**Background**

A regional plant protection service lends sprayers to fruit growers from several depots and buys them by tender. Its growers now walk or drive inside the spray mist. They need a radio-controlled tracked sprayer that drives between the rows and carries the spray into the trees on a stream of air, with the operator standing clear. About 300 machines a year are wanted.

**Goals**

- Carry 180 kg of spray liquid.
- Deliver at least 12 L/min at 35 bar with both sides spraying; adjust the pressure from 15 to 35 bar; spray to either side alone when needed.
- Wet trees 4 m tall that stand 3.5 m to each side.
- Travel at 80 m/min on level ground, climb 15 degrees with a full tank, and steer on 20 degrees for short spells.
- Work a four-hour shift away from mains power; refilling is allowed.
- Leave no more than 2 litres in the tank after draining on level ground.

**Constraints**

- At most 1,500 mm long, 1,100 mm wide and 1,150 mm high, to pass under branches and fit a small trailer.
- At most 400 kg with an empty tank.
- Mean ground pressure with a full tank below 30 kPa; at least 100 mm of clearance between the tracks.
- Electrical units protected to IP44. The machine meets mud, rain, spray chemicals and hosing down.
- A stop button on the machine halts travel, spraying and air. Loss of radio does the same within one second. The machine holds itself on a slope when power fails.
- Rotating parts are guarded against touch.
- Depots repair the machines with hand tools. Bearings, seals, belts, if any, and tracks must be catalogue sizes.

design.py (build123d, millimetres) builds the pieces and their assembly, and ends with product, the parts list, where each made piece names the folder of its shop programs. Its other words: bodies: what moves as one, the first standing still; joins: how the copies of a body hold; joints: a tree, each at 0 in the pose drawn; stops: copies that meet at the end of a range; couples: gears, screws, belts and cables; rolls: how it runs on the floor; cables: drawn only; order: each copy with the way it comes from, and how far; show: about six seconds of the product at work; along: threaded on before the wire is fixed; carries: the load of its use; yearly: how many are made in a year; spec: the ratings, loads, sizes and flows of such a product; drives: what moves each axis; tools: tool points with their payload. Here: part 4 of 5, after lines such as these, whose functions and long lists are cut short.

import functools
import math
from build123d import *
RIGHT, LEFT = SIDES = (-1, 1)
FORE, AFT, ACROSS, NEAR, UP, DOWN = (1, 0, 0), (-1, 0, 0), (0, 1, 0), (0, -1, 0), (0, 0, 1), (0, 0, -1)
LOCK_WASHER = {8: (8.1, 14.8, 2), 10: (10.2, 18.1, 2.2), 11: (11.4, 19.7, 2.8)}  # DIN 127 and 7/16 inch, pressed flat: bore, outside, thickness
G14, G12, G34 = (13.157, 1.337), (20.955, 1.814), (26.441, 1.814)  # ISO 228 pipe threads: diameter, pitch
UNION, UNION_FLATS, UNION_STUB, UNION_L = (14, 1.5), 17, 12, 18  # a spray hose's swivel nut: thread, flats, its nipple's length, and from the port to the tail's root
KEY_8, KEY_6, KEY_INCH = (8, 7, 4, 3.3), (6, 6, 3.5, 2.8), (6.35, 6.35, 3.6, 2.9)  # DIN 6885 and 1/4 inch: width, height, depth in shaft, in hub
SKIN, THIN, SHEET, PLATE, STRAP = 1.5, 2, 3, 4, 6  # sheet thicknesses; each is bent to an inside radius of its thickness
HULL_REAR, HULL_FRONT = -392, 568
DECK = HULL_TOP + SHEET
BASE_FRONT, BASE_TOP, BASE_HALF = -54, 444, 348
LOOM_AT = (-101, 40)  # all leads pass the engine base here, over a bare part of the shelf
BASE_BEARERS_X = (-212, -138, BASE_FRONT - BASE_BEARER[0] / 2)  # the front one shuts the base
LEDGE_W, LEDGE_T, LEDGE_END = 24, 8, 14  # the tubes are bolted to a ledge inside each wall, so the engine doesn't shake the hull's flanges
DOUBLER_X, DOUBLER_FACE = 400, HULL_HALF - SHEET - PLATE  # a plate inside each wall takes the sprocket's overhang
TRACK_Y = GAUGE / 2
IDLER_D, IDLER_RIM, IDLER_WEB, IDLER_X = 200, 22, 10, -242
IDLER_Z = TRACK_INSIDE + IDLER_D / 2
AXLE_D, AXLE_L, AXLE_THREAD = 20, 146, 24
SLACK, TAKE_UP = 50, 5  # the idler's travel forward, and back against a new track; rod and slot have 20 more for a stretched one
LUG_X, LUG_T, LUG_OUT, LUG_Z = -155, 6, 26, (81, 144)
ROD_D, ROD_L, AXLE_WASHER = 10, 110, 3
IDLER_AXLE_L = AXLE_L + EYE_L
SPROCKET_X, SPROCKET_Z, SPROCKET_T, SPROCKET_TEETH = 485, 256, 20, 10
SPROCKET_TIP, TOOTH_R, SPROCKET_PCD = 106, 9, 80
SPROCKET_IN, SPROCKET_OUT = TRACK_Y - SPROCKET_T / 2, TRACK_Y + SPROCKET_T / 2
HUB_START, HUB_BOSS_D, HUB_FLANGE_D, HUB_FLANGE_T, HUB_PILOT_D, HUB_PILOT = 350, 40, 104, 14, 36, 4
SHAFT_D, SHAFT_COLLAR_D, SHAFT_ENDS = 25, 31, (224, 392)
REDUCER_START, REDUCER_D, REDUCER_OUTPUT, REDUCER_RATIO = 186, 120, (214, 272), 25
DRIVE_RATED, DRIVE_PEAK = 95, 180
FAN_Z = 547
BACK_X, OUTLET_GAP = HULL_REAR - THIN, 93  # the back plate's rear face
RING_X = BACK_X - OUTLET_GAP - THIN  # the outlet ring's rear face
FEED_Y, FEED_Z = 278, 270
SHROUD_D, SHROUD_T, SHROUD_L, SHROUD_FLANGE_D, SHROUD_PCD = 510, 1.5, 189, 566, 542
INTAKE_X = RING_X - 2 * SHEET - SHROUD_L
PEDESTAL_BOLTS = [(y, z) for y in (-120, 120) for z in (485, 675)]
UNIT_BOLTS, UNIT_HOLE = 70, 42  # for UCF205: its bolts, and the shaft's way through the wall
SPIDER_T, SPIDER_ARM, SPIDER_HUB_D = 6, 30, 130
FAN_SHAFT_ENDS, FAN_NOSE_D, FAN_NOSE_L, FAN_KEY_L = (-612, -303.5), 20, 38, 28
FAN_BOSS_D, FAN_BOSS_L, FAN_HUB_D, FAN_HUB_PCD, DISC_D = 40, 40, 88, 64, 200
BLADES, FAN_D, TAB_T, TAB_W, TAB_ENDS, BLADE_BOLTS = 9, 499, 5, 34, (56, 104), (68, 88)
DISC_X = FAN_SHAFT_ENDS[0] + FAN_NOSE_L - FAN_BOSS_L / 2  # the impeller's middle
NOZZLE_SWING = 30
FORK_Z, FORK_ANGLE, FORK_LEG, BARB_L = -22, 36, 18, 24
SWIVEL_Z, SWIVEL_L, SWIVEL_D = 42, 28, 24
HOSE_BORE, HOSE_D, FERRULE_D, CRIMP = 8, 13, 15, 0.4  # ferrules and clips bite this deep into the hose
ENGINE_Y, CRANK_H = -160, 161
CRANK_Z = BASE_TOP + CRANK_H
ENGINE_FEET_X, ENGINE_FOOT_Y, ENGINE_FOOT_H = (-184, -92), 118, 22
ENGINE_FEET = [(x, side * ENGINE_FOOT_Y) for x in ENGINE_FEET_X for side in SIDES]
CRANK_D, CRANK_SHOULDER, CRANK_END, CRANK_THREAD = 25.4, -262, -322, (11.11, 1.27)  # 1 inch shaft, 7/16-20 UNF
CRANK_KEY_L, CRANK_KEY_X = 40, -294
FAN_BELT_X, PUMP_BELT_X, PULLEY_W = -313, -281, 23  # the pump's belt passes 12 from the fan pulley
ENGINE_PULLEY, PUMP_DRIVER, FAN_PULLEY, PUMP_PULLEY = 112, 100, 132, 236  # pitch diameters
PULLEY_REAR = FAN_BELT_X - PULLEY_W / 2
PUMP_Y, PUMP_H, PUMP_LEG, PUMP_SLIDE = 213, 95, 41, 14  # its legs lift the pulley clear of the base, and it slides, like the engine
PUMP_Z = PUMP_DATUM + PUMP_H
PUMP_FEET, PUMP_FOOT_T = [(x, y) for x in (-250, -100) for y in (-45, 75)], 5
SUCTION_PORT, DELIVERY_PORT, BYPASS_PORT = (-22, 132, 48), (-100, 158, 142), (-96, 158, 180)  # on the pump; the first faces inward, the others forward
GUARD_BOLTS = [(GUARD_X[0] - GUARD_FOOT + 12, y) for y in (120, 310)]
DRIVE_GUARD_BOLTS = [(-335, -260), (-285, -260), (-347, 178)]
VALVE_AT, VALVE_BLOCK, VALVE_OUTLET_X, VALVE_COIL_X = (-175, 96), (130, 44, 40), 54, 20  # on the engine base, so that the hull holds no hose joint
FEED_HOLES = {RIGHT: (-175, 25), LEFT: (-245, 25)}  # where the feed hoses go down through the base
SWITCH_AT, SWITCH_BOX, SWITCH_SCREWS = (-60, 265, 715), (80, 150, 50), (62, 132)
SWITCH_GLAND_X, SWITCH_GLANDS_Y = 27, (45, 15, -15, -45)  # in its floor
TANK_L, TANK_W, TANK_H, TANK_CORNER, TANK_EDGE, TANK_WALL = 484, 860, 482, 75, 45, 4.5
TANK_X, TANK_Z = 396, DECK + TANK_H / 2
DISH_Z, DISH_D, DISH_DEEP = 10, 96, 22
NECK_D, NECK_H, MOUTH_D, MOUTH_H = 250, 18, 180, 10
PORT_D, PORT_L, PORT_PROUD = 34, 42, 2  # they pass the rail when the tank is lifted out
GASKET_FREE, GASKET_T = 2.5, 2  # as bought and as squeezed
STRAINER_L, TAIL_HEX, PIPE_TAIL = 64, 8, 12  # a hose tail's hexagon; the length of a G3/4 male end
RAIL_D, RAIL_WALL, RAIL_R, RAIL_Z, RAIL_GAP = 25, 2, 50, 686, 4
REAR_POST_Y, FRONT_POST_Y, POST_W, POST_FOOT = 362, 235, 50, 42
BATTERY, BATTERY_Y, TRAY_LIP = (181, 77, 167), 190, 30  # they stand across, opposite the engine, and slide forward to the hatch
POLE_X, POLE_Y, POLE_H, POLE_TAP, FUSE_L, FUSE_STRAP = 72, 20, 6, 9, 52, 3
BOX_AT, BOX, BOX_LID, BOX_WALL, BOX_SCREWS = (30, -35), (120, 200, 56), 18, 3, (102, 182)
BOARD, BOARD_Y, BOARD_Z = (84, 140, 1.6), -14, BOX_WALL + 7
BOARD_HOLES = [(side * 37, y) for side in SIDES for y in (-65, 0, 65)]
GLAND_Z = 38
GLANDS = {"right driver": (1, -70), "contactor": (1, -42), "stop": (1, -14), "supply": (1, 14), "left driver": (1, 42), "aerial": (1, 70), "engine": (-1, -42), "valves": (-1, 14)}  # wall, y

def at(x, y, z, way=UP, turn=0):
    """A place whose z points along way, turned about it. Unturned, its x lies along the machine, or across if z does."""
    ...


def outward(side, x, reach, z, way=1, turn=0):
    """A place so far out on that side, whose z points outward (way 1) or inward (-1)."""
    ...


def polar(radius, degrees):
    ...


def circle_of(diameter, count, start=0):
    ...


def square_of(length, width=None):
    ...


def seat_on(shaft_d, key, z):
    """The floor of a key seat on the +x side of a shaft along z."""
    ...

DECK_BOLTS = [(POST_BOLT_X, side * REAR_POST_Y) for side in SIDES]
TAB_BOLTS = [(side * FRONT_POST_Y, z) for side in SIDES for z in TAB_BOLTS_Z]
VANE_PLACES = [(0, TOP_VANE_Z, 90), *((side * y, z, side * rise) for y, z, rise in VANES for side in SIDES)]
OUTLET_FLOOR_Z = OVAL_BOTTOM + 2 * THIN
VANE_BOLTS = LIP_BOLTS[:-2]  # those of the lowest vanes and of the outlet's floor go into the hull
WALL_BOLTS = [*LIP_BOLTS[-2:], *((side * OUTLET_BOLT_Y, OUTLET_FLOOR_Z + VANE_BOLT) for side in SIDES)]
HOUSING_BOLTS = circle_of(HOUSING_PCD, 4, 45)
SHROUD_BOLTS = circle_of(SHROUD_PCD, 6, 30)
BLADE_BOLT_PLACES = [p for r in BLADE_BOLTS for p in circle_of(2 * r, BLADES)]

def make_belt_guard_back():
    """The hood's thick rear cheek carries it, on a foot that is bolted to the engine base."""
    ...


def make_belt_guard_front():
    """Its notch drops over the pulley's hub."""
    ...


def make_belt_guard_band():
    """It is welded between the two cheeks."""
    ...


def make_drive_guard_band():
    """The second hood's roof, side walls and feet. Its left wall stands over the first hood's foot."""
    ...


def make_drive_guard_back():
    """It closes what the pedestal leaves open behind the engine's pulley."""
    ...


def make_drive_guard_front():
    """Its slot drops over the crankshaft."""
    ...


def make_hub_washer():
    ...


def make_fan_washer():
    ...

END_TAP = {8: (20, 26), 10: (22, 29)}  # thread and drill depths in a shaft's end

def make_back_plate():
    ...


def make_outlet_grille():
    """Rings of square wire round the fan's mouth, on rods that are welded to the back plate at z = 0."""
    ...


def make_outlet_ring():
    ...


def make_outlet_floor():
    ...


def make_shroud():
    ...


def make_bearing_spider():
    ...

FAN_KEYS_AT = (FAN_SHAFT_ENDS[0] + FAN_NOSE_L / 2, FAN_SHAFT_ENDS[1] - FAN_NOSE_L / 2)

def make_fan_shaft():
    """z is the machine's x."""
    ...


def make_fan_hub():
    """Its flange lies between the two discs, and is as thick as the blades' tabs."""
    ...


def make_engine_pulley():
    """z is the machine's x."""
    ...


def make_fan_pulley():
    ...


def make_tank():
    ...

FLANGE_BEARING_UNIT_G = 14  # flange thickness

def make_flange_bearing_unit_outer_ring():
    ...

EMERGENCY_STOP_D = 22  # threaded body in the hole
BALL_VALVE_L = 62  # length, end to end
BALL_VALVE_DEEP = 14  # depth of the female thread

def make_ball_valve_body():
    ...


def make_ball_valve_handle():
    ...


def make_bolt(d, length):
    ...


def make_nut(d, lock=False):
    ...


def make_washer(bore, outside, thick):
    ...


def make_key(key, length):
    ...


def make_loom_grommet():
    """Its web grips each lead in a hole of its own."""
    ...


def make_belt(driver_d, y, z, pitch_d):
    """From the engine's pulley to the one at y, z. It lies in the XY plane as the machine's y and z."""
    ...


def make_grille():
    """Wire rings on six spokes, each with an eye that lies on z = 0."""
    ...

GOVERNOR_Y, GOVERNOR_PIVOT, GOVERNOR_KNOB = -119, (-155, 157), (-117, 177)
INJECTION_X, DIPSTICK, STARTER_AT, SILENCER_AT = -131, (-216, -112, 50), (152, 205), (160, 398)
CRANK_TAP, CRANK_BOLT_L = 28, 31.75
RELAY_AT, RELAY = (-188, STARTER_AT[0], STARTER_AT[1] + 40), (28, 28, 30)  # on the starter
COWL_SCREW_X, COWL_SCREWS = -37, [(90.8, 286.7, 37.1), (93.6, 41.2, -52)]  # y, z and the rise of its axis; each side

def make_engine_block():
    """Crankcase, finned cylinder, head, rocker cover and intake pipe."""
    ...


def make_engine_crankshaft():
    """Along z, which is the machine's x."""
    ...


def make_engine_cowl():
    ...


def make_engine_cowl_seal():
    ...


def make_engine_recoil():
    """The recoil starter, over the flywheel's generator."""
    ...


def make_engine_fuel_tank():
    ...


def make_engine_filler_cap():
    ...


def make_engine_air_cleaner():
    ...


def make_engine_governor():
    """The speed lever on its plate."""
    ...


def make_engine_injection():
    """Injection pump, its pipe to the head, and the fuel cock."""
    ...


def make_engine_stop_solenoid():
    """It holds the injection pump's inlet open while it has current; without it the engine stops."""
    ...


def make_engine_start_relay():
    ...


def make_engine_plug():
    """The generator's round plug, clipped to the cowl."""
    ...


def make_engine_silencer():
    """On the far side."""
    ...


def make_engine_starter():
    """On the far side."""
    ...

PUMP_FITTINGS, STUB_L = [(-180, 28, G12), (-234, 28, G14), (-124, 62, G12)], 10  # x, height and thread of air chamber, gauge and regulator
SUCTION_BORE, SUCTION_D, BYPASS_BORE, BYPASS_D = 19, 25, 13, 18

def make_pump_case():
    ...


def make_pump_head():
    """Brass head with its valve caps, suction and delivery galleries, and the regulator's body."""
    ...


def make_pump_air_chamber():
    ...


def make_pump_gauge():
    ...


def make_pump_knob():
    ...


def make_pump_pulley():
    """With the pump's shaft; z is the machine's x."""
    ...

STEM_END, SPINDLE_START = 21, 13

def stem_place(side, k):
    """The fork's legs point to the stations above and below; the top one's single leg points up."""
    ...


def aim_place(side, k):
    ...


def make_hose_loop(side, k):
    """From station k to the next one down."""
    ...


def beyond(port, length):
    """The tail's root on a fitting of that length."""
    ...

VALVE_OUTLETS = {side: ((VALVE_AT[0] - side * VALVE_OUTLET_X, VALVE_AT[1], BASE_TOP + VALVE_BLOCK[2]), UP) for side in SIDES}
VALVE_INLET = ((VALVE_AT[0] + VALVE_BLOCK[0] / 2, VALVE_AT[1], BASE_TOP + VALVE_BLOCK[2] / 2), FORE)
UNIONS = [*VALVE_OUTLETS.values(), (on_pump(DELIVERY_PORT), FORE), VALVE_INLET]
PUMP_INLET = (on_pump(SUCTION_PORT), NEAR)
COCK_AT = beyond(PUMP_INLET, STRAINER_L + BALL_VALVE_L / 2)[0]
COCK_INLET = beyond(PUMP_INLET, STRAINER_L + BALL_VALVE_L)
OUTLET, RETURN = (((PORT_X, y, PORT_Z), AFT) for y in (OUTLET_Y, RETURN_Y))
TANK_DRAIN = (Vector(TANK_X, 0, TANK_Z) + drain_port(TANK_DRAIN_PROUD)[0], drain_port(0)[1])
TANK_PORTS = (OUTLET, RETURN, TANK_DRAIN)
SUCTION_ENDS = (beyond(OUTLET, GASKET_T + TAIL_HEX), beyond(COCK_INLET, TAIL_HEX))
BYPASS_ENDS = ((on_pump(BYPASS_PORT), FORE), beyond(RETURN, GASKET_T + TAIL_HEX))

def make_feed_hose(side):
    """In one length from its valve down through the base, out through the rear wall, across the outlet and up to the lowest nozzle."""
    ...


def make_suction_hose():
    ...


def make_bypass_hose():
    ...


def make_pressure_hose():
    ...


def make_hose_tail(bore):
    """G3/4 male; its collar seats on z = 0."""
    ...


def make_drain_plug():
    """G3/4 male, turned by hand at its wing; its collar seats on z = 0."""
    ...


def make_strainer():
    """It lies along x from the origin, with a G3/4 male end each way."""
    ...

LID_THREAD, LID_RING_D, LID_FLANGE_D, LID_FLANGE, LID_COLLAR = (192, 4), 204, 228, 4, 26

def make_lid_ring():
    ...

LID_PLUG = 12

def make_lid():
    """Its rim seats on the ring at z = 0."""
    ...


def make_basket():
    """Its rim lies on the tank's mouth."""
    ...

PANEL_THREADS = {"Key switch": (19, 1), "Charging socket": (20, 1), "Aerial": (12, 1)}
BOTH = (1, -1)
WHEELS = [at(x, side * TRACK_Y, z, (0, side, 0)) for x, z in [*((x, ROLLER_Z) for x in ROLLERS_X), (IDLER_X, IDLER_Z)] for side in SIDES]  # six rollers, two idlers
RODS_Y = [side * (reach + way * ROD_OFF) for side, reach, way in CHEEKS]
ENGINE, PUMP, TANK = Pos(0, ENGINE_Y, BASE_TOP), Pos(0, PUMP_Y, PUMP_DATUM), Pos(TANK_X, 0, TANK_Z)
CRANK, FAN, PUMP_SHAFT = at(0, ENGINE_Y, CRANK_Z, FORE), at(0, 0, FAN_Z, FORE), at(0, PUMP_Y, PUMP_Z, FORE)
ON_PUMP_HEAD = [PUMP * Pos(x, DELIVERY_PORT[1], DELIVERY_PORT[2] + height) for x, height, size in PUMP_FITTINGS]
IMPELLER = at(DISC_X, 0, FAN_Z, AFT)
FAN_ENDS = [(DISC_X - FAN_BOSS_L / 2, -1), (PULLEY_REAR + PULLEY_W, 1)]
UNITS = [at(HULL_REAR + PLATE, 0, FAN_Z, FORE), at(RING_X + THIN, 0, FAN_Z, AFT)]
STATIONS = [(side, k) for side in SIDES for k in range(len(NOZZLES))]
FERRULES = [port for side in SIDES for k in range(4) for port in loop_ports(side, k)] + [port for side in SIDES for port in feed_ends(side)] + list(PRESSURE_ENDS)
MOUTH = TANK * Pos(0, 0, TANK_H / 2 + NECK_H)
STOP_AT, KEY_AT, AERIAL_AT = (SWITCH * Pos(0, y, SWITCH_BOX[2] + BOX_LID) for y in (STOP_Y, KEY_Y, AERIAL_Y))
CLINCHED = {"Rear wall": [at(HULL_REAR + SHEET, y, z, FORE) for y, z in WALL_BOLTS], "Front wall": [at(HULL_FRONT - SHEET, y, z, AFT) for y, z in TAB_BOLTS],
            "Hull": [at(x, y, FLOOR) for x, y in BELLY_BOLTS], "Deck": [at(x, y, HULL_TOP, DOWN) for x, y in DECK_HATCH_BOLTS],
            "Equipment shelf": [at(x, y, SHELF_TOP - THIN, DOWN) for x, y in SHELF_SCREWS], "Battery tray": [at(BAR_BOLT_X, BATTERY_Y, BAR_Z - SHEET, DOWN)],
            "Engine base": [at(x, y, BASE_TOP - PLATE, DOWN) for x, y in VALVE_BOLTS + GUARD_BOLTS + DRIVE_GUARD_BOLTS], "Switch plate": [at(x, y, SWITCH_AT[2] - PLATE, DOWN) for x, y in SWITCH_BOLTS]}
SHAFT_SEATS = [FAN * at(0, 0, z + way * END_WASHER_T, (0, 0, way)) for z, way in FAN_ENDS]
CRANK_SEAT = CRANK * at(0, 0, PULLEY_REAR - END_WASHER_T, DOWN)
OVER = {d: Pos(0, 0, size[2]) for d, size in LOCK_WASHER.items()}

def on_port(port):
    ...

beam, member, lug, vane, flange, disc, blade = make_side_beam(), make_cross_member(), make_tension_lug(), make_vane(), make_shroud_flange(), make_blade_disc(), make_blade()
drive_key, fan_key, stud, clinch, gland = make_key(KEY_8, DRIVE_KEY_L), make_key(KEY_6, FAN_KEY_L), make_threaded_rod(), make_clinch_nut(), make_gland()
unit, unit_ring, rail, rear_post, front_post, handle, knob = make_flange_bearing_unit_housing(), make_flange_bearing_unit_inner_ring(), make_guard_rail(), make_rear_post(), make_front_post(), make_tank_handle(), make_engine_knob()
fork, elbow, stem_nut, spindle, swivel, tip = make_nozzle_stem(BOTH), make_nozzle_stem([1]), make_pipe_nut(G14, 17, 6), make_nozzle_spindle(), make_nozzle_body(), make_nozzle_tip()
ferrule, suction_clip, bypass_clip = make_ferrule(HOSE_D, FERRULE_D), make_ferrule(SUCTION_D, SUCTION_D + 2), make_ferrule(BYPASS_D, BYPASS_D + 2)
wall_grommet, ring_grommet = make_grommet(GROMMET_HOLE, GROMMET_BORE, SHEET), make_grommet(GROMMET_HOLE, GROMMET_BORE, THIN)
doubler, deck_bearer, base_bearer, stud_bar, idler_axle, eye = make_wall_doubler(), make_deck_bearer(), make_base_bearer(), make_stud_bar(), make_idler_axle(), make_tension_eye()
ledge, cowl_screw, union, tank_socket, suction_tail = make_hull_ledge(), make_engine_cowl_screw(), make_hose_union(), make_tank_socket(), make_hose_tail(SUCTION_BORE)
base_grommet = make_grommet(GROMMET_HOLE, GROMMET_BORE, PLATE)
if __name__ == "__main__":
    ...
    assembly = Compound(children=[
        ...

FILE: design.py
        *[at(x, y, DECK + STRAP) * make_nut(8, True) for x, y in DECK_BOLTS],  # Flange nut
        at(*LOOM_AT, BASE_TOP) * make_loom_grommet(),  # Loom grommet-1
        *[at(x, y, BASE_TOP) * base_grommet for x, y in FEED_HOLES.values()],  # Base grommet

        *[at(HULL_REAR, side * FEED_Y, FEED_Z, AFT) * wall_grommet for side in SIDES],  # Wall grommet
        *[at(RING_X, side * FEED_Y, FEED_Z, AFT) * ring_grommet for side in SIDES],  # Ring grommet

        ENGINE * make_engine_block(),  # Engine block-1
        CRANK * make_engine_crankshaft(),  # Engine crankshaft-1
        ENGINE * make_engine_cowl(),  # Engine cowl-1
        ENGINE * make_engine_cowl_seal(),  # Engine cowl seal-1
        ENGINE * make_engine_recoil(),  # Engine recoil starter-1
        ENGINE * make_engine_fuel_tank(),  # Engine fuel tank-1
        ENGINE * make_engine_filler_cap(),  # Engine filler cap-1
        ENGINE * make_engine_air_cleaner(),  # Engine air cleaner-1
        ENGINE * make_engine_governor(),  # Engine governor plate-1
        ENGINE * at(GOVERNOR_KNOB[0], GOVERNOR_Y - 6, GOVERNOR_KNOB[1], NEAR, 80) * knob,  # Engine knob-1
        ENGINE * at(*DIPSTICK, (0, -22, 14), 50) * knob,  # Engine knob-2
        ENGINE * make_engine_injection(),  # Engine injection pump-1
        ENGINE * make_engine_stop_solenoid(),  # Engine stop solenoid-1
        ENGINE * Pos(*RELAY_AT) * make_engine_start_relay(),  # Engine start relay-1
        *[ENGINE * at(COWL_SCREW_X, side * y, z, (0, side * polar(1, rise)[0], polar(1, rise)[1])) * cowl_screw for y, z, rise in COWL_SCREWS for side in SIDES],  # Engine cowl screw
        ENGINE * make_engine_plug(),  # Engine generator plug-1
        ENGINE * make_engine_silencer(),  # Engine silencer-1
        ENGINE * make_engine_starter(),  # Engine starter motor-1
        *[ENGINE * Pos(x, 0, -2 * PLATE) * stud_bar for x in ENGINE_FEET_X],  # Stud bar
        *[ENGINE * at(x, y, -2 * PLATE, DOWN) * make_bolt(10, 45) for x, y in ENGINE_FEET],  # Engine bolt
        *[ENGINE * at(x, y, ENGINE_FOOT_H) * make_nut(10, True) for x, y in ENGINE_FEET],  # Engine nut
        CRANK * make_engine_pulley(),  # Engine pulley-1
        CRANK * seat_on(CRANK_D, KEY_INCH, CRANK_KEY_X) * make_key(KEY_INCH, CRANK_KEY_L),  # Crank key-1
        CRANK * at(0, 0, PULLEY_REAR, DOWN) * make_hub_washer(),  # Hub washer-3
        CRANK_SEAT * make_washer(*LOCK_WASHER[11]),  # Crank lock washer-1
        CRANK_SEAT * OVER[11] * make_bolt(CRANK_THREAD[0], CRANK_BOLT_L),  # Crank bolt-1
        at(FAN_BELT_X, 0, 0, FORE) * make_belt(ENGINE_PULLEY, 0, FAN_Z, FAN_PULLEY),  # Fan belt-1
        at(PUMP_BELT_X, 0, 0, FORE) * make_belt(PUMP_DRIVER, PUMP_Y, PUMP_Z, PUMP_PULLEY),  # Pump belt-1
        Pos() * make_belt_guard_back(),  # Belt guard back-1
        Pos() * make_belt_guard_band(),  # Belt guard band-1
        Pos() * make_belt_guard_front(),  # Belt guard front-1
        *[at(x, y, BASE_TOP + SHEET) * make_bolt(6, 12) for x, y in GUARD_BOLTS],  # Guard bolt
        Pos() * make_drive_guard_band(),  # Drive guard band-1
        Pos() * make_drive_guard_back(),  # Drive guard back-1
        Pos() * make_drive_guard_front(),  # Drive guard front-1
        *[at(x, y, BASE_TOP + SKIN) * make_bolt(6, 12) for x, y in DRIVE_GUARD_BOLTS],  # Drive guard bolt

        PUMP * make_pump_case(),  # Pump crankcase-1
        PUMP * make_pump_head(),  # Pump head-1
        ON_PUMP_HEAD[0] * make_pump_air_chamber(),  # Pump air chamber-1
        ON_PUMP_HEAD[1] * make_pump_gauge(),  # Pump gauge-1
        ON_PUMP_HEAD[2] * make_pump_knob(),  # Pump regulator knob-1
        PUMP_SHAFT * make_pump_pulley(),  # Pump pulley-1
        *[at(x, PUMP_Y + y, BASE_TOP - PLATE, DOWN) * make_bolt(8, 25) for x, y in PUMP_FEET],  # Pump bolt
        *[at(x, PUMP_Y + y, BASE_TOP + PUMP_FOOT_T) * make_washer(8.4, 16, 1.6) for x, y in PUMP_FEET],  # Pump washer
        *[at(x, PUMP_Y + y, BASE_TOP + PUMP_FOOT_T + 1.6) * make_nut(8, True) for x, y in PUMP_FEET],  # Pump nut

        FAN * Pos(0, 0, BACK_X) * make_back_plate(),  # Back plate-1
        FAN * at(0, 0, BACK_X, DOWN) * make_outlet_grille(),  # Outlet grille-1
        *[at(BACK_X, y, z, AFT) * make_bolt(8, 20) for y, z in PEDESTAL_BOLTS],  # Pedestal bolt
        *[at(HULL_REAR + PLATE, y, z, FORE) * make_nut(8, True) for y, z in PEDESTAL_BOLTS],  # Pedestal nut
        FAN * Pos(0, 0, RING_X) * make_outlet_ring(),  # Outlet ring-1
        *[at(RING_X + THIN, y, z, FORE, turn) * vane for y, z, turn in VANE_PLACES],  # Vane
        at(RING_X + THIN, 0, OUTLET_FLOOR_Z, FORE) * make_outlet_floor(),  # Outlet floor-1
        *[at(BACK_X - THIN, y, z, AFT) * make_bolt(6, 16) for y, z in VANE_BOLTS + WALL_BOLTS],  # Vane bolt
        *[at(HULL_REAR, y, z, FORE) * make_nut(6, True) for y, z in VANE_BOLTS],  # Vane nut
        FAN * Pos(0, 0, INTAKE_X + SHEET) * make_shroud(),  # Shroud-1
        FAN * Pos(0, 0, RING_X - SHEET) * flange,  # Shroud flange-1
        FAN * at(0, 0, INTAKE_X, turn=30) * flange,  # Shroud flange-2
        FAN * Pos(0, 0, RING_X + THIN) * make_bearing_spider(),  # Bearing spider-1
        *[FAN * at(x, y, RING_X - SHEET, DOWN) * make_bolt(6, 20) for x, y in SHROUD_BOLTS],  # Shroud bolt
        *[FAN * at(x, y, RING_X + THIN + SPIDER_T * (k % 2)) * make_nut(6, True) for k, (x, y) in enumerate(SHROUD_BOLTS)],  # Shroud nut
        FAN * at(0, 0, INTAKE_X, DOWN, 30) * make_grille(),  # Intake grille-1
        *[FAN * at(x, y, INTAKE_X - 7.5, DOWN) * make_bolt(6, 20) for x, y in circle_of(SHROUD_PCD, 6)],  # Grille bolt
        *[FAN * at(x, y, INTAKE_X + SHEET) * make_nut(6, True) for x, y in circle_of(SHROUD_PCD, 6)],  # Grille nut
        *[place * unit for place in UNITS],  # Fan bearing housing
        *[place * make_flange_bearing_unit_outer_ring() for place in UNITS],  # Fan bearing outer ring
        *[place * unit_ring for place in UNITS],  # Fan bearing inner ring
        *[place * at(x, y, -SPIDER_T, DOWN) * make_bolt(10, 35) for place in UNITS for x, y in square_of(UNIT_BOLTS)],  # Bearing bolt
        *[place * at(x, y, FLANGE_BEARING_UNIT_G) * make_nut(10, True) for place in UNITS for x, y in square_of(UNIT_BOLTS)],  # Bearing nut
        FAN * make_fan_shaft(),  # Fan shaft-1
        *[FAN * seat_on(FAN_NOSE_D, KEY_6, z) * fan_key for z in FAN_KEYS_AT],  # Fan key
        FAN * make_fan_pulley(),  # Fan pulley-1
        FAN * Pos(0, 0, DISC_X) * make_fan_hub(),  # Fan hub-1
        *[FAN * at(0, 0, z, (0, 0, way)) * make_fan_washer() for z, way in FAN_ENDS],  # Fan washer
        *[seat * make_washer(*LOCK_WASHER[8]) for seat in SHAFT_SEATS],  # Shaft lock washer
        *[seat * OVER[8] * make_bolt(8, 25) for seat in SHAFT_SEATS],  # Shaft bolt
        *[IMPELLER * Pos(0, 0, z) * disc for z in (-TAB_T / 2 - SHEET, TAB_T / 2)],  # Blade disc
        *[IMPELLER * Rot(0, 0, k * 360 / BLADES) * blade for k in range(BLADES)],  # Blade
        *[IMPELLER * at(x, y, TAB_T / 2 + SHEET) * make_bolt(6, 20) for x, y in BLADE_BOLT_PLACES],  # Blade bolt
        *[IMPELLER * at(x, y, -TAB_T / 2 - SHEET, DOWN) * make_nut(6, True) for x, y in BLADE_BOLT_PLACES],  # Blade nut
        *[IMPELLER * at(x, y, TAB_T / 2 + SHEET) * make_bolt(8, 25) for x, y in circle_of(FAN_HUB_PCD, 3, 60)],  # Disc bolt
        *[IMPELLER * at(x, y, -TAB_T / 2 - SHEET, DOWN) * make_nut(8, True) for x, y in circle_of(FAN_HUB_PCD, 3, 60)],  # Disc nut

        *[stem_place(side, k) * elbow for side, k in STATIONS if k == 0],  # Nozzle elbow
        *[stem_place(side, k) * fork for side, k in STATIONS if k],  # Nozzle fork
        *[stem_place(side, k) * Pos(0, 0, THIN) * stem_nut for side, k in STATIONS],  # Nozzle nut
        *[aim_place(side, k) * Pos(0, 0, -SWIVEL_Z) * spindle for side, k in STATIONS],  # Nozzle spindle
        *[aim_place(side, k) * swivel for side, k in STATIONS],  # Nozzle body
        *[aim_place(side, k) * Rot(0, 90, 0) * tip for side, k in STATIONS],  # Nozzle tip
        Pos() * make_hose_loop(RIGHT, 0),  # Right hose A-1
        Pos() * make_hose_loop(RIGHT, 1),  # Right hose B-1
        Pos() * make_hose_loop(RIGHT, 2),  # Right hose C-1
        Pos() * make_hose_loop(RIGHT, 3),  # Right hose D-1
        Pos() * make_hose_loop(LEFT, 0),  # Left hose A-1
        Pos() * make_hose_loop(LEFT, 1),  # Left hose B-1
        Pos() * make_hose_loop(LEFT, 2),  # Left hose C-1
        Pos() * make_hose_loop(LEFT, 3),  # Left hose D-1
        Pos() * make_feed_hose(RIGHT),  # Right feed hose-1
        Pos() * make_feed_hose(LEFT),  # Left feed hose-1
        Pos() * make_pressure_hose(),  # Pressure hose-1
        Pos() * make_suction_hose(),  # Suction hose-1
        Pos() * make_bypass_hose(),  # Bypass hose-1
        *[on_port(port) * ferrule for port in FERRULES],  # Ferrule
        *[on_port(port) * union for port in UNIONS],  # Hose union
        *[on_port(port) * suction_clip for port in SUCTION_ENDS],  # Suction hose clip
        *[on_port(port) * bypass_clip for port in BYPASS_ENDS],  # Bypass hose clip

        TANK * make_tank(),  # Tank-1
        *[outward(side, TANK_X, TANK_W / 2 - DISH_DEEP, TANK_Z + DISH_Z, turn=90 + 90 * side) * handle for side in SIDES],  # Tank handle
        MOUTH * make_lid_ring(),  # Lid ring-1
        MOUTH * Pos(0, 0, MOUTH_H) * make_basket(),  # Filler basket-1
        MOUTH * Pos(0, 0, LID_COLLAR) * make_lid(),  # Tank lid-1
        *[on_port(port) * tank_socket for port in TANK_PORTS],  # Tank socket
        *[on_port(port) * make_washer(26.5, PORT_D, GASKET_FREE) for port in TANK_PORTS],  # Outlet gasket
        on_port(beyond(TANK_DRAIN, GASKET_T)) * make_drain_plug(),  # Drain plug-1
        *[on_port(port) * suction_tail for port in (beyond(OUTLET, GASKET_T), COCK_INLET)],  # Suction tail
        on_port(beyond(RETURN, GASKET_T)) * make_hose_tail(BYPASS_BORE),  # Return tail-1
        at(*COCK_AT, turn=-90) * make_ball_valve_body(),  # Tank cock-1
        at(*COCK_AT, turn=-90) * make_ball_valve_handle(),  # Tank cock handle-1
        at(*PUMP_INLET[0], turn=-90) * make_strainer(),  # Suction strainer-1
        *[at(TANK_X, 0, RAIL_Z, turn=90 - 90 * side) * rail for side in SIDES],  # Guard rail
        *[Pos(0, side * REAR_POST_Y, 0) * rear_post for side in SIDES],  # Rear post
        *[Pos(0, side * FRONT_POST_Y, 0) * front_post for side in SIDES],  # Front post
        *[at(HULL_FRONT + SHEET + STRAP, y, z, FORE) * make_bolt(6, 20) for y, z in TAB_BOLTS],  # Post bolt
    ])


# ---------------------------------------------------------------- the product

RED, BLACK, ZINC, STEEL, A2 = "#e0121c paint", "black paint", "zinc steel", "mild steel S235", "stainless steel A2"


def made(material, finish, *names, **more):
    return {name: {"folder": name.lower().replace(" ", "_"), "material": material, "finish": finish, **more} for name in names}


def standard(size, *names, finish=ZINC):
    return {name: {"bought": size, "finish": finish} for name in names}


def bought(what, material, finish, grams, *threads, **more):
    return {"bought": what, "material": material, "finish": finish, "grams": grams, **({"threads": list(threads)} if threads else {}), **more}


def thread(male, size, start, end):
    """size is a diameter and a pitch; start and end are points, or heights on the z axis."""
    start, end = ([0, 0, p] if isinstance(p, (int, float)) else list(p) for p in (start, end))
    return {"male": male, "d": size[0], "pitch": size[1], "from": start, "to": end}


def port_thread(male, size, port, length):
    return thread(male, size, port[0], beyond(port, length)[0])


M3, M4, M5, M8, M10, M12_FINE, M20 = (3, 0.5), (4, 0.7), (5, 0.8), (8, 1.25), (10, 1.5), (12, 1.5), (20, 2.5)
DIESEL = "186F air-cooled diesel motor, 406 cc, 6.3 kW at 3600 rpm, 12 V starter with relay, 12 V stop solenoid (energised to run), 48 V 1.5 kW flywheel generator"
PLUNGER_PUMP = "three-plunger spray pump, 20 L/min at 1550 rpm, regulator 10 to 40 bar, with its pulley"
GEARMOTOR = "brushless gear motor 48 V 1.5 kW 3400 rpm with planetary gearbox 25:1, Hall sensors and spring brake with hand release"
NOZZLE = "swivel spray nozzle G1/4 with friction O-rings and shut-off tip, 1.5 L/min"
BEARING_UNIT = "flanged bearing unit UCF205, shaft 25, bolts 70 apart"
STOP_BUTTON = "emergency stop button 22 mm, 40 mm head, twist release, 1 NC"
STOP_THREAD = (EMERGENCY_STOP_D, 1.5)
COCK = "ball valve G3/4, female, lever, DN 20, 30 bar"
ENCLOSURE, SWITCH_ENCLOSURE = "enclosure 200 x 120 x 75, IP65, with brass inserts", "enclosure 150 x 80 x 68, IP65, with brass inserts"
HOSE_NAMES = [f"{side} hose {letter}" for side in ("Right", "Left") for letter in "ABCD"] + ["Right feed hose", "Left feed hose", "Pressure hose"]

pieces = {
    **made(STEEL, RED, "Hull", "Rear wall", "Front wall", "Cross member", "Side beam", "Beam bridge", "Tension lug", "Battery tray", "Battery bar", "Engine base", "Pedestal", "Deck",
           "Wall doubler", "Belly cover", "Deck cover", "Deck bearer", "Base bearer", "Stud bar", "Equipment shelf", "Back plate", "Outlet grille", "Outlet ring", "Vane", "Outlet floor", "Shroud", "Shroud flange", "Guard rail", "Rear post", "Front post",
           "Switch post", "Switch plate"),
    **made(STEEL, RED, "Hull ledge", threads=[thread(False, M8, (x, 0, LEDGE_T), (x, 0, 0)) for x in BASE_BEARERS_X]),
    **made(STEEL, BLACK, "Bearing spider", "Belt guard back", "Belt guard band", "Belt guard front", "Drive guard band", "Drive guard back", "Drive guard front"),
    **made("ductile iron", BLACK, "Roller", "Idler", "Axle housing"),
    **made("steel C45", "blackened steel", "Axle", threads=[thread(True, M20, end * AXLE_L / 2, end * (AXLE_L / 2 - AXLE_THREAD)) for end in BOTH]),
    **made("steel C45", "blackened steel", "Idler axle", threads=[thread(True, M20, end * IDLER_AXLE_L / 2, end * (IDLER_AXLE_L / 2 - AXLE_THREAD)) for end in BOTH]),
    **made("steel C45", ZINC, "Seal sleeve"),
    **made(STEEL, ZINC, "Bearing spacer", "Hub spacer", "Fan hub", "Hub washer", "Fan washer", "Tension eye"),
    **made("steel C45", BLACK, "Sprocket"),
    **made("steel C45", BLACK, "Sprocket hub", threads=[thread(False, M10, (x, y, SPROCKET_IN), (x, y, SPROCKET_IN - HUB_FLANGE_T)) for x, y in circle_of(SPROCKET_PCD, 4)]),
    **made("steel C45", "blackened steel", "Drive shaft", threads=[thread(False, M10, SHAFT_ENDS[1], SHAFT_ENDS[1] - END_TAP[10][0])]),
    **made("steel C45", "blackened steel", "Fan shaft", threads=[thread(False, M8, z, z + way * END_TAP[8][0]) for z, way in zip(FAN_SHAFT_ENDS, BOTH)]),
    **made(STEEL, BLACK, "Engine pulley", "Fan pulley"),
    **made("aluminium 5052-H32", "aluminium", "Blade disc"),
    **made("PA6-GF30", "black plastic", "Blade"),
    **made("HDPE", "#eeeef4 plastic", "Tank"),
    **made("foam", "black foam", "Hatch gasket"),
    **made("FR4", "green", "Control board"),

    **standard("ISO4017 M5x10", "Terminal bolt"),
    **standard("ISO4017 M6x12", "Shelf screw", "Belly bolt", "Cover bolt", "Bar bolt", "Guard bolt", "Drive guard bolt", "Switch box bolt"),  # all bolts in clinch nuts, and the M20 nuts, are set with threadlocker
    **standard("ISO4017 M6x12", "Valve bolt", finish=A2),
    **standard("ISO4017 M6x16", "Vane bolt"),
    **standard("ISO4017 M6x20", "Shroud bolt", "Grille bolt", "Blade bolt", "Post bolt"),
    **standard("ISO4017 M8x20", "Pedestal bolt"),
    **standard("ISO4017 M8x25", "Disc bolt", "Shaft bolt"),
    **standard("ISO4017 M8x25", "Pump bolt", finish="bright steel"),  # bolts, nuts and rods that are welded are bought bare, and coated with their weldment under caps on their threads
    **standard("ISO4017 M8x30", "Flange bolt"),
    **standard("ISO4017 M8x50", "Ledge bolt"),
    **standard("ISO4017 M10x25", "Hub bolt"),
    **standard("ISO4017 M10x35", "Housing bolt", "Sprocket bolt", "Bearing bolt"),
    **standard("ISO4017 M10x45", "Engine bolt", finish="bright steel"),
    **standard("ISO7040 M6", "Vane nut", "Shroud nut", "Grille nut", "Blade nut"),
    **standard("ISO7040 M8", "Flange nut", "Pump nut", "Pedestal nut", "Disc nut"),
    **standard("ISO7040 M10", "Engine nut", "Bearing nut"),
    **standard("ISO4032 M10", "Adjusting nut"),
    **standard("ISO4032 M10", "Rod nut", finish="bright steel"),
    **standard("ISO4032 M20", "Axle nut", "Idler nut"),
    **standard("ISO4032 M20", "Tension nut", finish="bright steel"),
    **standard(f"ROD M10x{ROD_L}", "Tension rod", finish="bright steel"),
    **standard("ISO7089 M8", "Pump washer"),
    **standard("ISO7089 M20", "Axle washer"),
    **standard("CLINCH M6", "Clinch nut"),
    **standard("ISO7045 M3x6", "Board screw"),
    **standard("ISO7045 M4x25", "Box screw"),
    **standard("BEARING 6204", "Wheel bearing outer ring", "Wheel bearing inner ring", finish="bright steel"),
    **standard("BEARING 6205", "Drive bearing outer ring", "Drive bearing inner ring", finish="bright steel"),
    **standard("GLAND M12", "Cable gland", finish="black plastic"),
    "Crank bolt": bought("hexagon bolt 7/16-20 UNF x 1 1/4 inch", "steel", ZINC, 35, thread(True, CRANK_THREAD, 0, -CRANK_BOLT_L)),
    **{f"{name} lock washer": bought("spring lock washer M10, DIN 127 B, 10.2 x 18.1 x 2.2", "spring steel", ZINC, 2.5) for name in ("Housing", "Hub", "Sprocket")},
    **{f"{name} lock washer": bought("spring lock washer M8, DIN 127 B, 8.1 x 14.8 x 2", "spring steel", ZINC, 1.6) for name in ("Shaft", "Ledge")},
    "Crank lock washer": bought("spring lock washer 7/16 inch", "spring steel", ZINC, 4),
    "Drive key": bought("parallel key DIN6885 A 8 x 7 x 32, steel C45", "steel C45", "bright steel", 13),
    "Fan key": bought("parallel key DIN6885 A 6 x 6 x 28, steel C45", "steel C45", "bright steel", 7.5),
    "Crank key": bought("parallel key 1/4 x 1/4 inch x 40", "steel C45", "bright steel", 12),
    "Wheel circlip": bought("bore circlip DIN 472 47 x 1.75, groove 49.5 x 1.85", "spring steel", "blackened spring steel", 6.5),
    "Drive circlip": bought("bore circlip DIN 472 52 x 2, groove 55 x 2.15", "spring steel", "blackened spring steel", 9),
    "Wheel seal": bought("rotary shaft seal 28 x 47 x 7, type AS, nbr", "rubber", "black rubber", 17),
    "Drive seal": bought("rotary shaft seal 40 x 52 x 7, type AS, nbr", "rubber", "black rubber", 13),
    "Fan bearing housing": bought(BEARING_UNIT, "cast iron", "#1d3a2c paint", 640),
    "Fan bearing outer ring": bought(BEARING_UNIT, "bearing steel 100Cr6 with rubber seals", "bright steel", 105),
    "Fan bearing inner ring": bought(BEARING_UNIT, "bearing steel 100Cr6", "bright steel", 86),
    "Track": bought("rubber track 150 x 60 x 37, endless belt with steel cords and cores", "rubber", "#2b2c30 rubber", 8500, flexible=True),
    "Fan belt": bought("cogged V-belt BX27, 17 x 11, inside length 686", "rubber", "black rubber", 135, flexible=True),
    "Pump belt": bought("cogged V-belt BX49, 17 x 11, inside length 1245", "rubber", "black rubber", 250, flexible=True),
    "Intake grille": bought("wire guard for a 500 mm axial fan", "steel", ZINC, 1300),
    "Loom grommet": bought("push-in membrane cable grommet, hole 40, sheet 4", "rubber", "black rubber", 11, flexible=True),
    **{f"{name} grommet": bought(f"push-in hose grommet, hole 25, bore 15, sheet {t}", "rubber", "black rubber", 4, flexible=True) for name, t in (("Base", PLATE), ("Wall", SHEET), ("Ring", THIN))},

    "Reducer case": bought(GEARMOTOR, "cast iron", "grey paint", 5200, *(thread(False, M10, (x, y, DOUBLER_FACE), (x, y, DOUBLER_FACE - 20)) for x, y in HOUSING_BOLTS)),
    "Reducer output": bought(GEARMOTOR, "steel", "bright steel", 720),
    "Motor stator": bought(GEARMOTOR, "aluminium", BLACK, 5000),
    "Motor rotor": bought(GEARMOTOR, "steel", "bright steel", 2000),
    "Motor brake": bought(GEARMOTOR, "steel", ZINC, 1300),

    "Engine block": bought(DIESEL, "cast aluminium", "aluminium", 33000),
    "Engine crankshaft": bought(DIESEL, "forged steel", "bright steel", 570, thread(False, CRANK_THREAD, CRANK_END, CRANK_END + CRANK_TAP)),
    "Engine cowl": bought(DIESEL, "steel", RED, 1500),
    "Engine cowl seal": bought(DIESEL, "plastic", "black plastic", 100),
    "Engine recoil starter": bought(DIESEL, "steel", BLACK, 5000),
    "Engine fuel tank": bought(DIESEL, "steel", "#f01c24 paint", 1800),
    "Engine filler cap": bought(DIESEL, "plastic", "black plastic", 60),
    "Engine air cleaner": bought(DIESEL, "steel", "#26262c paint", 1100),
    "Engine governor plate": bought(DIESEL, "steel", ZINC, 250),
    "Engine knob": bought(DIESEL, "plastic", "black plastic", 15),
    "Engine injection pump": bought(DIESEL, "steel", "bright steel", 300),
    "Engine stop solenoid": bought(DIESEL, "steel", ZINC, 55),
    "Engine start relay": bought(DIESEL, "plastic", "black plastic", 35),
    "Engine cowl screw": bought(DIESEL, "steel", ZINC, 5),
    "Engine generator plug": bought(DIESEL, "zinc", "#55565c paint", 60),
    "Engine silencer": bought(DIESEL, "steel", BLACK, 2500),
    "Engine starter motor": bought(DIESEL, "steel", BLACK, 3000),

    "Pump crankcase": bought(PLUNGER_PUMP, "cast aluminium", "#7fcde6 paint", 3600),
    "Pump head": bought(PLUNGER_PUMP, "brass", "brass", 2400, *(thread(False, size, *((x, DELIVERY_PORT[1], DELIVERY_PORT[2] + height - deep) for deep in (0, STUB_L))) for x, height, size in PUMP_FITTINGS),
                        port_thread(False, G34, (SUCTION_PORT, ACROSS), BALL_VALVE_DEEP), port_thread(True, UNION, (DELIVERY_PORT, FORE), UNION_STUB)),
    "Pump air chamber": bought(PLUNGER_PUMP, "stainless steel", "stainless steel", 300, thread(True, G12, 0, 2 - STUB_L)),
    "Pump gauge": bought(PLUNGER_PUMP, "stainless steel", "stainless steel", 80, thread(True, G14, 0, 2 - STUB_L)),
    "Pump regulator knob": bought(PLUNGER_PUMP, "plastic", "red plastic", 40, thread(True, G12, 0, 2 - STUB_L)),
    "Pump pulley": bought(PLUNGER_PUMP, "cast aluminium", "#8c1016 paint", 1500),
    "Spray valve block": bought("two solenoid spray valves 12 V 10 W, closed at rest, 40 bar, IP65, with pressure sensor", "brass", "brass", 1900,
                                *(port_thread(True, UNION, (Vector(point) - Vector(*VALVE_AT, BASE_TOP), way), UNION_STUB) for point, way in (*VALVE_OUTLETS.values(), VALVE_INLET))),
    "Hose union": bought("hose tail 8 mm with swivel nut M14 x 1.5", "brass", "brass", 26, thread(False, UNION, 2, UNION_STUB)),
    "Nozzle elbow": bought("bulkhead hose elbow G1/4, 8 mm tail", "brass", "brass", 50, thread(True, G14, 0, STEM_END)),
    "Nozzle fork": bought("bulkhead hose Y piece G1/4, 8 mm tails", "brass", "brass", 65, thread(True, G14, 0, STEM_END)),
    "Nozzle nut": bought("back nut G1/4", "brass", "brass", 6, thread(False, G14, 0, 6)),
    "Nozzle spindle": bought(NOZZLE, "brass", "brass", 35, thread(False, G14, SPINDLE_START, STEM_END)),
    "Nozzle body": bought(NOZZLE, "acetal", "#1c62c4 plastic", 15),
    "Nozzle tip": bought(NOZZLE, "brass", "brass", 20),
    **{name: bought("braided PVC spray hose 8 x 13, 50 bar", "rubber", "#f5a81c plastic", 40 if name[-1] in "ABCD" else 90, flexible=True, tube=HOSE_D) for name in HOSE_NAMES},
    "Suction hose": bought("spiral suction hose 19 x 25", "rubber", "#7a1220 plastic", 110, flexible=True, tube=SUCTION_D),
    "Bypass hose": bought("braided hose 13 x 18", "rubber", "#7a1220 plastic", 90, flexible=True, tube=BYPASS_D),
    "Ferrule": bought("crimp ferrule for 13 mm hose", "stainless steel", "stainless steel", 6),
    "Suction hose clip": bought("hose clip 25 mm", "stainless steel", "stainless steel", 14),
    "Bypass hose clip": bought("hose clip 18 mm", "stainless steel", "stainless steel", 10),

    "Tank handle": bought("weld-on drum handle", "HDPE", "#eeeef4 plastic", 30),
    "Tank socket": bought("weld-in socket G3/4", "HDPE", "#eeeef4 plastic", 22, thread(False, G34, 0, -BALL_VALVE_DEEP)),
    "Lid ring": bought("weld-on ring for a 200 mm tank lid", "HDPE", "black plastic", 125, thread(False, LID_THREAD, LID_COLLAR, LID_COLLAR - LID_PLUG - 4)),
    "Tank lid": bought("screw lid 200 mm with lip seal and breather", "PP", "red plastic", 220, thread(True, LID_THREAD, 0, -LID_PLUG)),
    "Filler basket": bought("filler basket 180 mm", "PP", "white plastic", 150),
    "Outlet gasket": bought("flat gasket 26.5 x 34 x 2.5", "rubber FKM", "black rubber", 2),
    "Drain plug": bought("drain plug G3/4, male, with a wing", "PP", "black plastic", 12, thread(True, G34, 0, -PIPE_TAIL)),
    **{f"{name} tail": bought(f"hose tail G3/4, male, for {bore} mm hose", "brass", "brass", grams, thread(True, G34, 0, -PIPE_TAIL)) for name, bore, grams in (("Suction", SUCTION_BORE, 100), ("Return", BYPASS_BORE, 105))},
    "Tank cock": bought(COCK, "brass", "nickel", 260, *(thread(False, G34, (side * BALL_VALVE_L / 2, 0, 0), (side * (BALL_VALVE_L / 2 - BALL_VALVE_DEEP), 0, 0)) for side in SIDES)),
    "Tank cock handle": bought(COCK, "steel", "red paint", 70),
    "Suction strainer": bought("line strainer G3/4, male, 50 mesh, with a screw-off bowl", "brass", "brass", 620, thread(True, G34, (0, 0, 0), (-PIPE_TAIL, 0, 0)), thread(True, G34, (STRAINER_L, 0, 0), (STRAINER_L + PIPE_TAIL, 0, 0))),

    "Battery": bought("sealed lead battery 12 V 20 Ah, 181 x 77 x 167", "ABS", "#303236 plastic", 6000,
                      *(thread(False, M5, *((POLE_X, side * POLE_Y, BATTERY[2] + POLE_H - deep) for deep in (0, POLE_TAP))) for side in SIDES)),
    **{name: bought("self-adhesive EPDM foam strip 20 x 10", "foam", "black foam", grams) for name, grams in (("Long pad", 10), ("Short pad", 5), ("Deck seal", 20))},
    "Control box": bought(ENCLOSURE, "ABS", "light grey plastic", 230, *(thread(False, M4, (x, y, BOX[2]), (x, y, BOX[2] - 14)) for x, y in square_of(*BOX_SCREWS)),
                          *(thread(False, M3, (x, BOARD_Y + y, BOARD_Z), (x, BOARD_Y + y, BOARD_Z - 7)) for x, y in BOARD_HOLES),
                          *(thread(False, M12_FINE, (wall * BOX[0] / 2, y, GLAND_Z), (wall * (BOX[0] / 2 - BOX_WALL), y, GLAND_Z)) for wall, y in GLANDS.values())),
    "Control box lid": bought(ENCLOSURE, "ABS", "light grey plastic", 110),
    "Switch box": bought(SWITCH_ENCLOSURE, "ABS", "dark grey plastic", 135, *(thread(False, M4, (x, y, SWITCH_BOX[2]), (x, y, SWITCH_BOX[2] - 14)) for x, y in square_of(*SWITCH_SCREWS)),
                         *(thread(False, M12_FINE, (SWITCH_GLAND_X, y, 0), (SWITCH_GLAND_X, y, BOX_WALL)) for y in SWITCH_GLANDS_Y)),
    "Switch box lid": bought(SWITCH_ENCLOSURE, "ABS", "dark grey plastic", 60),
    "Radio receiver": bought("radio receiver 2.4 GHz, 5 V, serial output with fail-safe, 500 m", "ABS", "black plastic", 15),
    "Motor driver": bought("brushless motor driver 48 V, 40 A, 70 A peak, with brake output and opto-isolated signals", "aluminium", "aluminium", 700),
    "Charge regulator": bought("rectifier and charge regulator 48 V 30 A, battery current limited to 6 A by its sensor, with a charger input and an auxiliary output fused at 5 A", "aluminium", "aluminium", 400),
    "Battery sensor": bought("battery terminal shunt 150 A with temperature probe", "copper", "black plastic", 70),
    "Converter": bought("isolated DC-DC battery charger, 48 V to 13.8 V, 6 A", "aluminium", "aluminium", 220),
    "Contactor": bought("DC contactor 48 V 150 A, coil 12 V 7 W", "PA6", "black plastic", 300),
    "Main fuse": bought("battery terminal fuse 125 A 58 V in its holder", "copper", "red plastic", 70),
    "Control fuse": bought("battery terminal fuse 7.5 A 32 V in its holder", "copper", "red plastic", 60),
    "Stop button": bought(STOP_BUTTON, "PA6", "yellow plastic", 14, thread(True, STOP_THREAD, -13, -0.5)),

    "Stop button nut": bought(STOP_BUTTON, "PA6", "grey plastic", 4, thread(False, STOP_THREAD, -8.122, -2.024)),
    "Stop button contacts": bought(STOP_BUTTON, "PA6", "grey plastic", 17),
    "Stop button head": bought(STOP_BUTTON, "PA6", "red plastic", 14),
    "Key switch": bought("key switch 19 mm, two poles, 12 V 10 A", "zinc", "chrome", 50, thread(True, PANEL_THREADS["Key switch"], -14, -0.5)),
    "Charging socket": bought("round charging socket 20 mm, for a 48 V 3 A charger, with cap", "zinc", "nickel", 30, thread(True, PANEL_THREADS["Charging socket"], -14, -0.5)),
    "Aerial": bought("whip aerial 2.4 GHz", "ABS", "black plastic", 30, thread(True, PANEL_THREADS["Aerial"], -14, -0.5)),
    **{f"{name} nut": bought(f"panel nut M{size[0]} x {size[1]}", "brass", "nickel", 5, thread(False, size, 0, 4)) for name, size in PANEL_THREADS.items()},
}


def nth(name, *numbers):
    return [f"{name}-{n}" for n in numbers]


def first(*names):
    return [f"{name}-1" for name in names]


def every(name, count, start=1):
    return nth(name, *range(start, start + count))


def share(name, index, count=1):
    """The copies of that name which belong to one of several like groups."""
    return every(name, count, index * count + 1)


def put(copies, way=None, travel=0, **more):
    return {"put": [copies] if isinstance(copies, str) else copies, **({"from": list(way), "travel": travel} if way else {}), **more}


def built(name, steps, way=None, travel=0, **more):
    """A group that is built aside, and then put in."""
    return [{"group": name, "steps": steps}, put("@" + name, way, travel, **more)]


def hinge(name, point, axis, on="frame", **more):
    return {"name": name, "type": "hinge", "on": on, "moves": name, "at": list(point), "axis": list(axis), **more}


def ways(side):
    """Outward and inward on that side."""
    return (0, side, 0), (0, -side, 0)


NAMED_SIDES = list(enumerate(zip(SIDES, ("right", "left"))))
ENGINE_PARTS = [f"{name}-1" for name, piece in pieces.items() if piece.get("bought") == DIESEL] + ["Engine knob-2"] + every("Engine cowl screw", 3, 2)
PUMP_PARTS = [f"{name}-1" for name, piece in pieces.items() if piece.get("bought") == PLUNGER_PUMP]
PANEL_PARTS = ["Stop button", "Key switch", "Aerial"]
bodies, joins, joints, couples, stops, drives = {"frame": ["Hull-1"]}, [], [], [], [], []

# Running gear
for s, (side, hand) in NAMED_SIDES:
    track_name, sprocket_name, slide = f"Track-{s + 1}", f"Sprocket-{s + 1}", f"{hand} tensioner"
    axis_point = (SPROCKET_X, side * TRACK_Y, SPROCKET_Z)
    bodies[f"{hand} sprocket"] = [copy for name, count in (("Drive shaft", 1), ("Drive key", 2), ("Drive bearing inner ring", 2), ("Hub spacer", 1), ("Sprocket hub", 1), ("Hub washer", 1), ("Hub bolt", 1),
                                                           ("Hub lock washer", 1), ("Sprocket lock washer", 4), ("Sprocket", 1), ("Sprocket bolt", 4), ("Reducer output", 1)) for copy in share(name, s, count)]
    bodies[f"{hand} rotor"] = share("Motor rotor", s)
    joints += [hinge(f"{hand} sprocket", axis_point, ACROSS), hinge(f"{hand} rotor", axis_point, ACROSS)]
    couples.append({"follows": f"{hand} rotor", "drive": f"{hand} sprocket", "ratio": REDUCER_RATIO, "between": share("Motor rotor", s) + share("Reducer output", s), "unit": True})
    drives.append({"joint": f"{hand} sprocket", "by": share("Motor stator", s) + share("Motor rotor", s), "rated": DRIVE_RATED, "peak": DRIVE_PEAK, "speed": 800, "brake": True})

    w = 6 + s
    bodies[slide] = share("Bearing spacer", w) + [copy for name in ("Wheel bearing inner ring", "Seal sleeve") for copy in share(name, w, 2)] \
        + [copy for name, count in (("Idler axle", 1), ("Axle washer", 2), ("Tension nut", 1), ("Rod nut", 1), ("Tension eye", 1), ("Idler nut", 1), ("Tension rod", 2)) for copy in share(name, s, count)]
    joints.append({"name": slide, "type": "slide", "on": "frame", "moves": slide, "at": [IDLER_X, side * TRACK_Y, IDLER_Z], "axis": list(FORE), "range": [-TAKE_UP, SLACK]})
    stops += [{"joint": slide, "at": SLACK, "between": share("Idler axle", s) + share("Side beam", s)}, {"joint": slide, "at": -TAKE_UP, "between": share("Idler", s) + [track_name]}]
    joins.append(share("Rod nut", s) + share("Tension nut", s) + ["weld"])
    # With the idler nut slack, two nuts on each rod move the axle; they lock on the lug, and the idler nut clamps the cheeks.
    for k, cheek, head in ((2 * s, "outer", "Tension nut"), (2 * s + 1, "inner", "Tension eye")):
        name, nuts, lead = f"{hand} {cheek} adjuster", nth("Adjusting nut", k + 1, k + 5), -M10[1] / 360
        bodies[name] = nuts
        joints.append(hinge(name, (LUG_X, RODS_Y[k], IDLER_Z), FORE, range=[SLACK / lead, -TAKE_UP / lead], holds_by=[nuts[0], f"Tension lug-{k + 1}"]))
        couples += [{"follows": slide, "drive": name, "ratio": lead, "between": [f"Tension rod-{k + 1}", nut]} if cheek == "outer" else
                    {"follows": name, "drive": slide, "ratio": 1 / lead, "between": [nut, f"Tension rod-{k + 1}"]} for nut in nuts]
        joins.append(share("Tension rod", k) + share(head, s) + ["weld"])

    for w, role in zip(range(s, 8, 2), ("rear roller", "middle roller", "front roller", "idler")):
        name, wheel = f"{hand} {role}", share("Roller", w) if w < 6 else share("Idler", s)
        pressed = share("Wheel bearing outer ring", w, 2) + share("Wheel seal", w, 2)
        bodies[name] = wheel + pressed + share("Wheel circlip", w, 2)
        joints.append(hinge(name, WHEELS[w].position, ACROSS, "frame" if w < 6 else slide))
        couples.append({"follows": name, "drive": f"{hand} sprocket", "between": wheel + [sprocket_name], "belt": track_name})
        joins += [[copy, *wheel, "press"] for copy in pressed] + [[copy, *wheel, "snap"] for copy in share("Wheel circlip", w, 2)]

    housing_name = f"Axle housing-{s + 1}"
    joins += [[copy, f"Drive shaft-{s + 1}", "press"] for copy in share("Drive bearing inner ring", s, 2)]
    joins += [[f"Drive seal-{s + 1}", housing_name, "press"], *([copy, housing_name, "snap"] for copy in share("Drive circlip", s, 2))]

# Engine, fan and pump: all turn anticlockwise as seen from behind.
bodies["crankshaft"] = first("Engine crankshaft", "Engine pulley", "Crank key", "Crank lock washer", "Crank bolt") + ["Hub washer-3"]
bodies["fan"] = first("Fan shaft", "Fan pulley", "Fan hub") + [copy for name, count in (("Fan key", 2), ("Fan bearing inner ring", 2), ("Fan washer", 2), ("Shaft lock washer", 2), ("Shaft bolt", 2), ("Blade disc", 2),
                                                                                        ("Blade", BLADES), ("Blade bolt", 2 * BLADES), ("Blade nut", 2 * BLADES), ("Disc bolt", 3), ("Disc nut", 3)) for copy in every(name, count)]
bodies["pump"] = first("Pump pulley")
joints += [hinge("crankshaft", (CRANK_SHOULDER, ENGINE_Y, CRANK_Z), AFT), hinge("fan", (BACK_X, 0, FAN_Z), AFT), hinge("pump", (PUMP_BELT_X, PUMP_Y, PUMP_Z), AFT)]
couples += [{"follows": name.lower(), "drive": "crankshaft", "between": [f"{name} pulley-1", "Engine pulley-1"], "belt": f"{name} belt-1"} for name in ("Fan", "Pump")]
drives.append({"joint": "crankshaft", "by": first("Engine block", "Engine crankshaft"), "rated": 16.7, "peak": 18, "speed": 21600, "brake": False})

AIMS = [f"{'right' if side == RIGHT else 'left'} nozzle {k + 1}" for side, k in STATIONS]
for n, (name, (side, k)) in enumerate(zip(AIMS, STATIONS)):
    bodies[name] = share("Nozzle body", n) + share("Nozzle tip", n)
    joints.append(hinge(name, aim_place(side, k).position, (side, 0, 0), range=[-NOZZLE_SWING, NOZZLE_SWING], holds_by=share("Nozzle body", n) + share("Nozzle spindle", n)))
bodies["tank cock"], bodies["stop button"] = first("Tank cock handle"), first("Stop button head")
joints += [hinge("tank cock", COCK_AT, UP, range=[0, 90], holds_by=first("Tank cock handle", "Tank cock")),
           {"name": "stop button", "type": "slide", "on": "frame", "moves": "stop button", "at": list(STOP_AT.position), "axis": list(DOWN), "range": [0, 5], "holds_by": first("Stop button head", "Stop button")}]

# MIG welds
WELDS = [("Hull-1", first("Rear wall", "Front wall", "Battery tray", "Equipment shelf") + every("Cross member", 2) + every("Beam bridge", 2) + every("Wall doubler", 2) + every("Hull ledge", 2)),
         ("Deck-1", every("Deck bearer", 2)), *((f"Stud bar-{k + 1}", share("Engine bolt", k, 2)) for k in (0, 1)),
         *((f"Side beam-{s + 1}", every("Cross member", 2) + share("Beam bridge", s) + share("Tension lug", s, 2)) for s in (0, 1)),
         ("Engine base-1", first("Pedestal") + every("Switch post", 2) + every("Base bearer", 3) + every("Pump bolt", 4)), ("Switch plate-1", every("Switch post", 2)), ("Belt guard band-1", first("Belt guard back", "Belt guard front")),
         ("Drive guard band-1", first("Drive guard back", "Drive guard front")), ("Back plate-1", ["Outlet grille-1"]),
         ("Outlet ring-1", every("Vane", len(VANE_PLACES)) + ["Outlet floor-1"]), ("Shroud-1", every("Shroud flange", 2)),
         ("Guard rail-1", ["Guard rail-2"]), *((f"Guard rail-{s + 1}", share("Rear post", s) + share("Front post", s)) for s in (0, 1)),
         ("Tank-1", every("Tank handle", 2) + every("Tank socket", 3) + ["Lid ring-1"])]  # these by hot air
joins += [[copy, other, "weld"] for other, copies in WELDS for copy in copies]
CLINCH_HOSTS = [sheet for sheet, places in CLINCHED.items() for place in places]
joins += [[f"Clinch nut-{n}", f"{sheet}-1", "press"] for n, sheet in enumerate(CLINCH_HOSTS, 1)]
joins += [[copy, sheet, "snap"] for name, count, sheet in (("Loom grommet", 1, "Engine base-1"), ("Base grommet", 2, "Engine base-1"), ("Wall grommet", 2, "Rear wall-1"), ("Ring grommet", 2, "Outlet ring-1")) for copy in every(name, count)]
joins += [["Radio receiver-1", "Control box-1", "glue"], ["Tank-1", "Deck-1", "rests"], ["Filler basket-1", "Tank-1", "rests"]]
joins += [["Long pad-1", "Battery bar-1", "glue"], ["Long pad-2", "Battery tray-1", "glue"], ["Short pad-1", "Battery tray-1", "glue"],
          ["Deck seal-1", "Base bearer-3", "glue"], ["Hatch gasket-1", "Deck cover-1", "glue"]]


def stem_name(s, k):
    return f"Nozzle fork-{4 * s + k}" if k else f"Nozzle elbow-{s + 1}"


# Each hose with the tails at its two ends, in the order of the ferrules
HOSES = [(f"{hand.title()} hose {letter}-1", stem_name(s, k), stem_name(s, k + 1)) for s, (side, hand) in NAMED_SIDES for k, letter in enumerate("ABCD")]
HOSES += [(f"{hand.title()} feed hose-1", f"Hose union-{s + 1}", stem_name(s, 4)) for s, (side, hand) in NAMED_SIDES] + [("Pressure hose-1", *nth("Hose union", 3, 4))]
HOSES = [(*hose, share("Ferrule", n, 2), "crimp") for n, hose in enumerate(HOSES)]
HOSES += [("Suction hose-1", *every("Suction tail", 2), every("Suction hose clip", 2), "clamp"), (*first("Bypass hose", "Pump head", "Return tail"), every("Bypass hose clip", 2), "clamp")]
for hose_name, *tails, rings, how in HOSES:
    joins += [[hose_name, tail, "press"] for tail in tails] + [[ring, hose_name, how] for ring in rings]


# ---------------------------------------------------------------- order of assembly

def wheel_steps(w, wheel):
    out, back = ways(SIDES[w % 2])
    steps = [put(wheel)]
    for end, way in ((2 * w, out), (2 * w + 1, back)):
        steps += [put(share("Bearing spacer", w), back, 80)] if way == back else []
        steps += [put(share("Wheel circlip", end), way, 40), put(share("Wheel bearing outer ring", end) + share("Wheel bearing inner ring", end), way, 40),
                  put(share("Wheel seal", end), way, 20), put(share("Seal sleeve", end), way, 20)]
    return steps


def bolted(bolts, nuts, way, travel=40):
    """Bolts from that way, then nuts from the other."""
    return [put(bolts, way, travel), put(nuts, [-v for v in way], 25)]


def clinch_step(sheet, way):
    return put([f"Clinch nut-{n}" for n, host in enumerate(CLINCH_HOSTS, 1) if host == sheet], way, 10)


def clinched(sheet, way):
    return [put(f"{sheet}-1"), clinch_step(sheet, way)]


def locked(name, index, count, way, travel):
    """Lock washers, then their bolts."""
    return [put(share(f"{name} lock washer", index, count), way, 10), put(share(f"{name} bolt", index, count), way, travel)]


def fitting_step(name, way):
    """Along its port."""
    return put(name, path=[list(Vector(way) * (BARB_L + 6)), *WAYS_ROUND.get(name, [])])


def hose_steps(hoses):
    """A ferrule or clip goes over its tail first; the hose is pushed in under it."""
    return [step for name, *tails, rings, how in hoses for step in (*(fitting_step(ring, TAILS[ring][1]) for ring in rings), put(name, in_place="threaded"))]


def bearing_unit(n):
    return [f"Fan bearing {part}-{n}" for part in ("housing", "outer ring", "inner ring")]


def radially(name, directions, along):
    """Each copy comes in from the fan's rim, from its (y, z) direction, and then along the machine."""
    return [put(f"{name}-{n}", path=[[along, 0, 0], list(Vector(0, y, z).normalized() * 350)]) for n, (y, z) in enumerate(directions, 1)]


TAILS = dict(zip((ring for *_, rings, how in HOSES for ring in rings), [*FERRULES, *SUCTION_ENDS, *BYPASS_ENDS]))
WAYS_ROUND = {**dict.fromkeys(("Hose union-2", "Ferrule-19"), [[0, 0, 150], [0, 35, 0], [0, 0, 400]]), "Suction hose clip-2": [[90, 0, 0], [0, 0, 600]]}
VANE_WAYS = [(math.copysign(1, y) * polar(1, abs(turn))[0], polar(1, abs(turn))[1]) for y, z, turn in VANE_PLACES[:len(VANE_BOLTS)]]
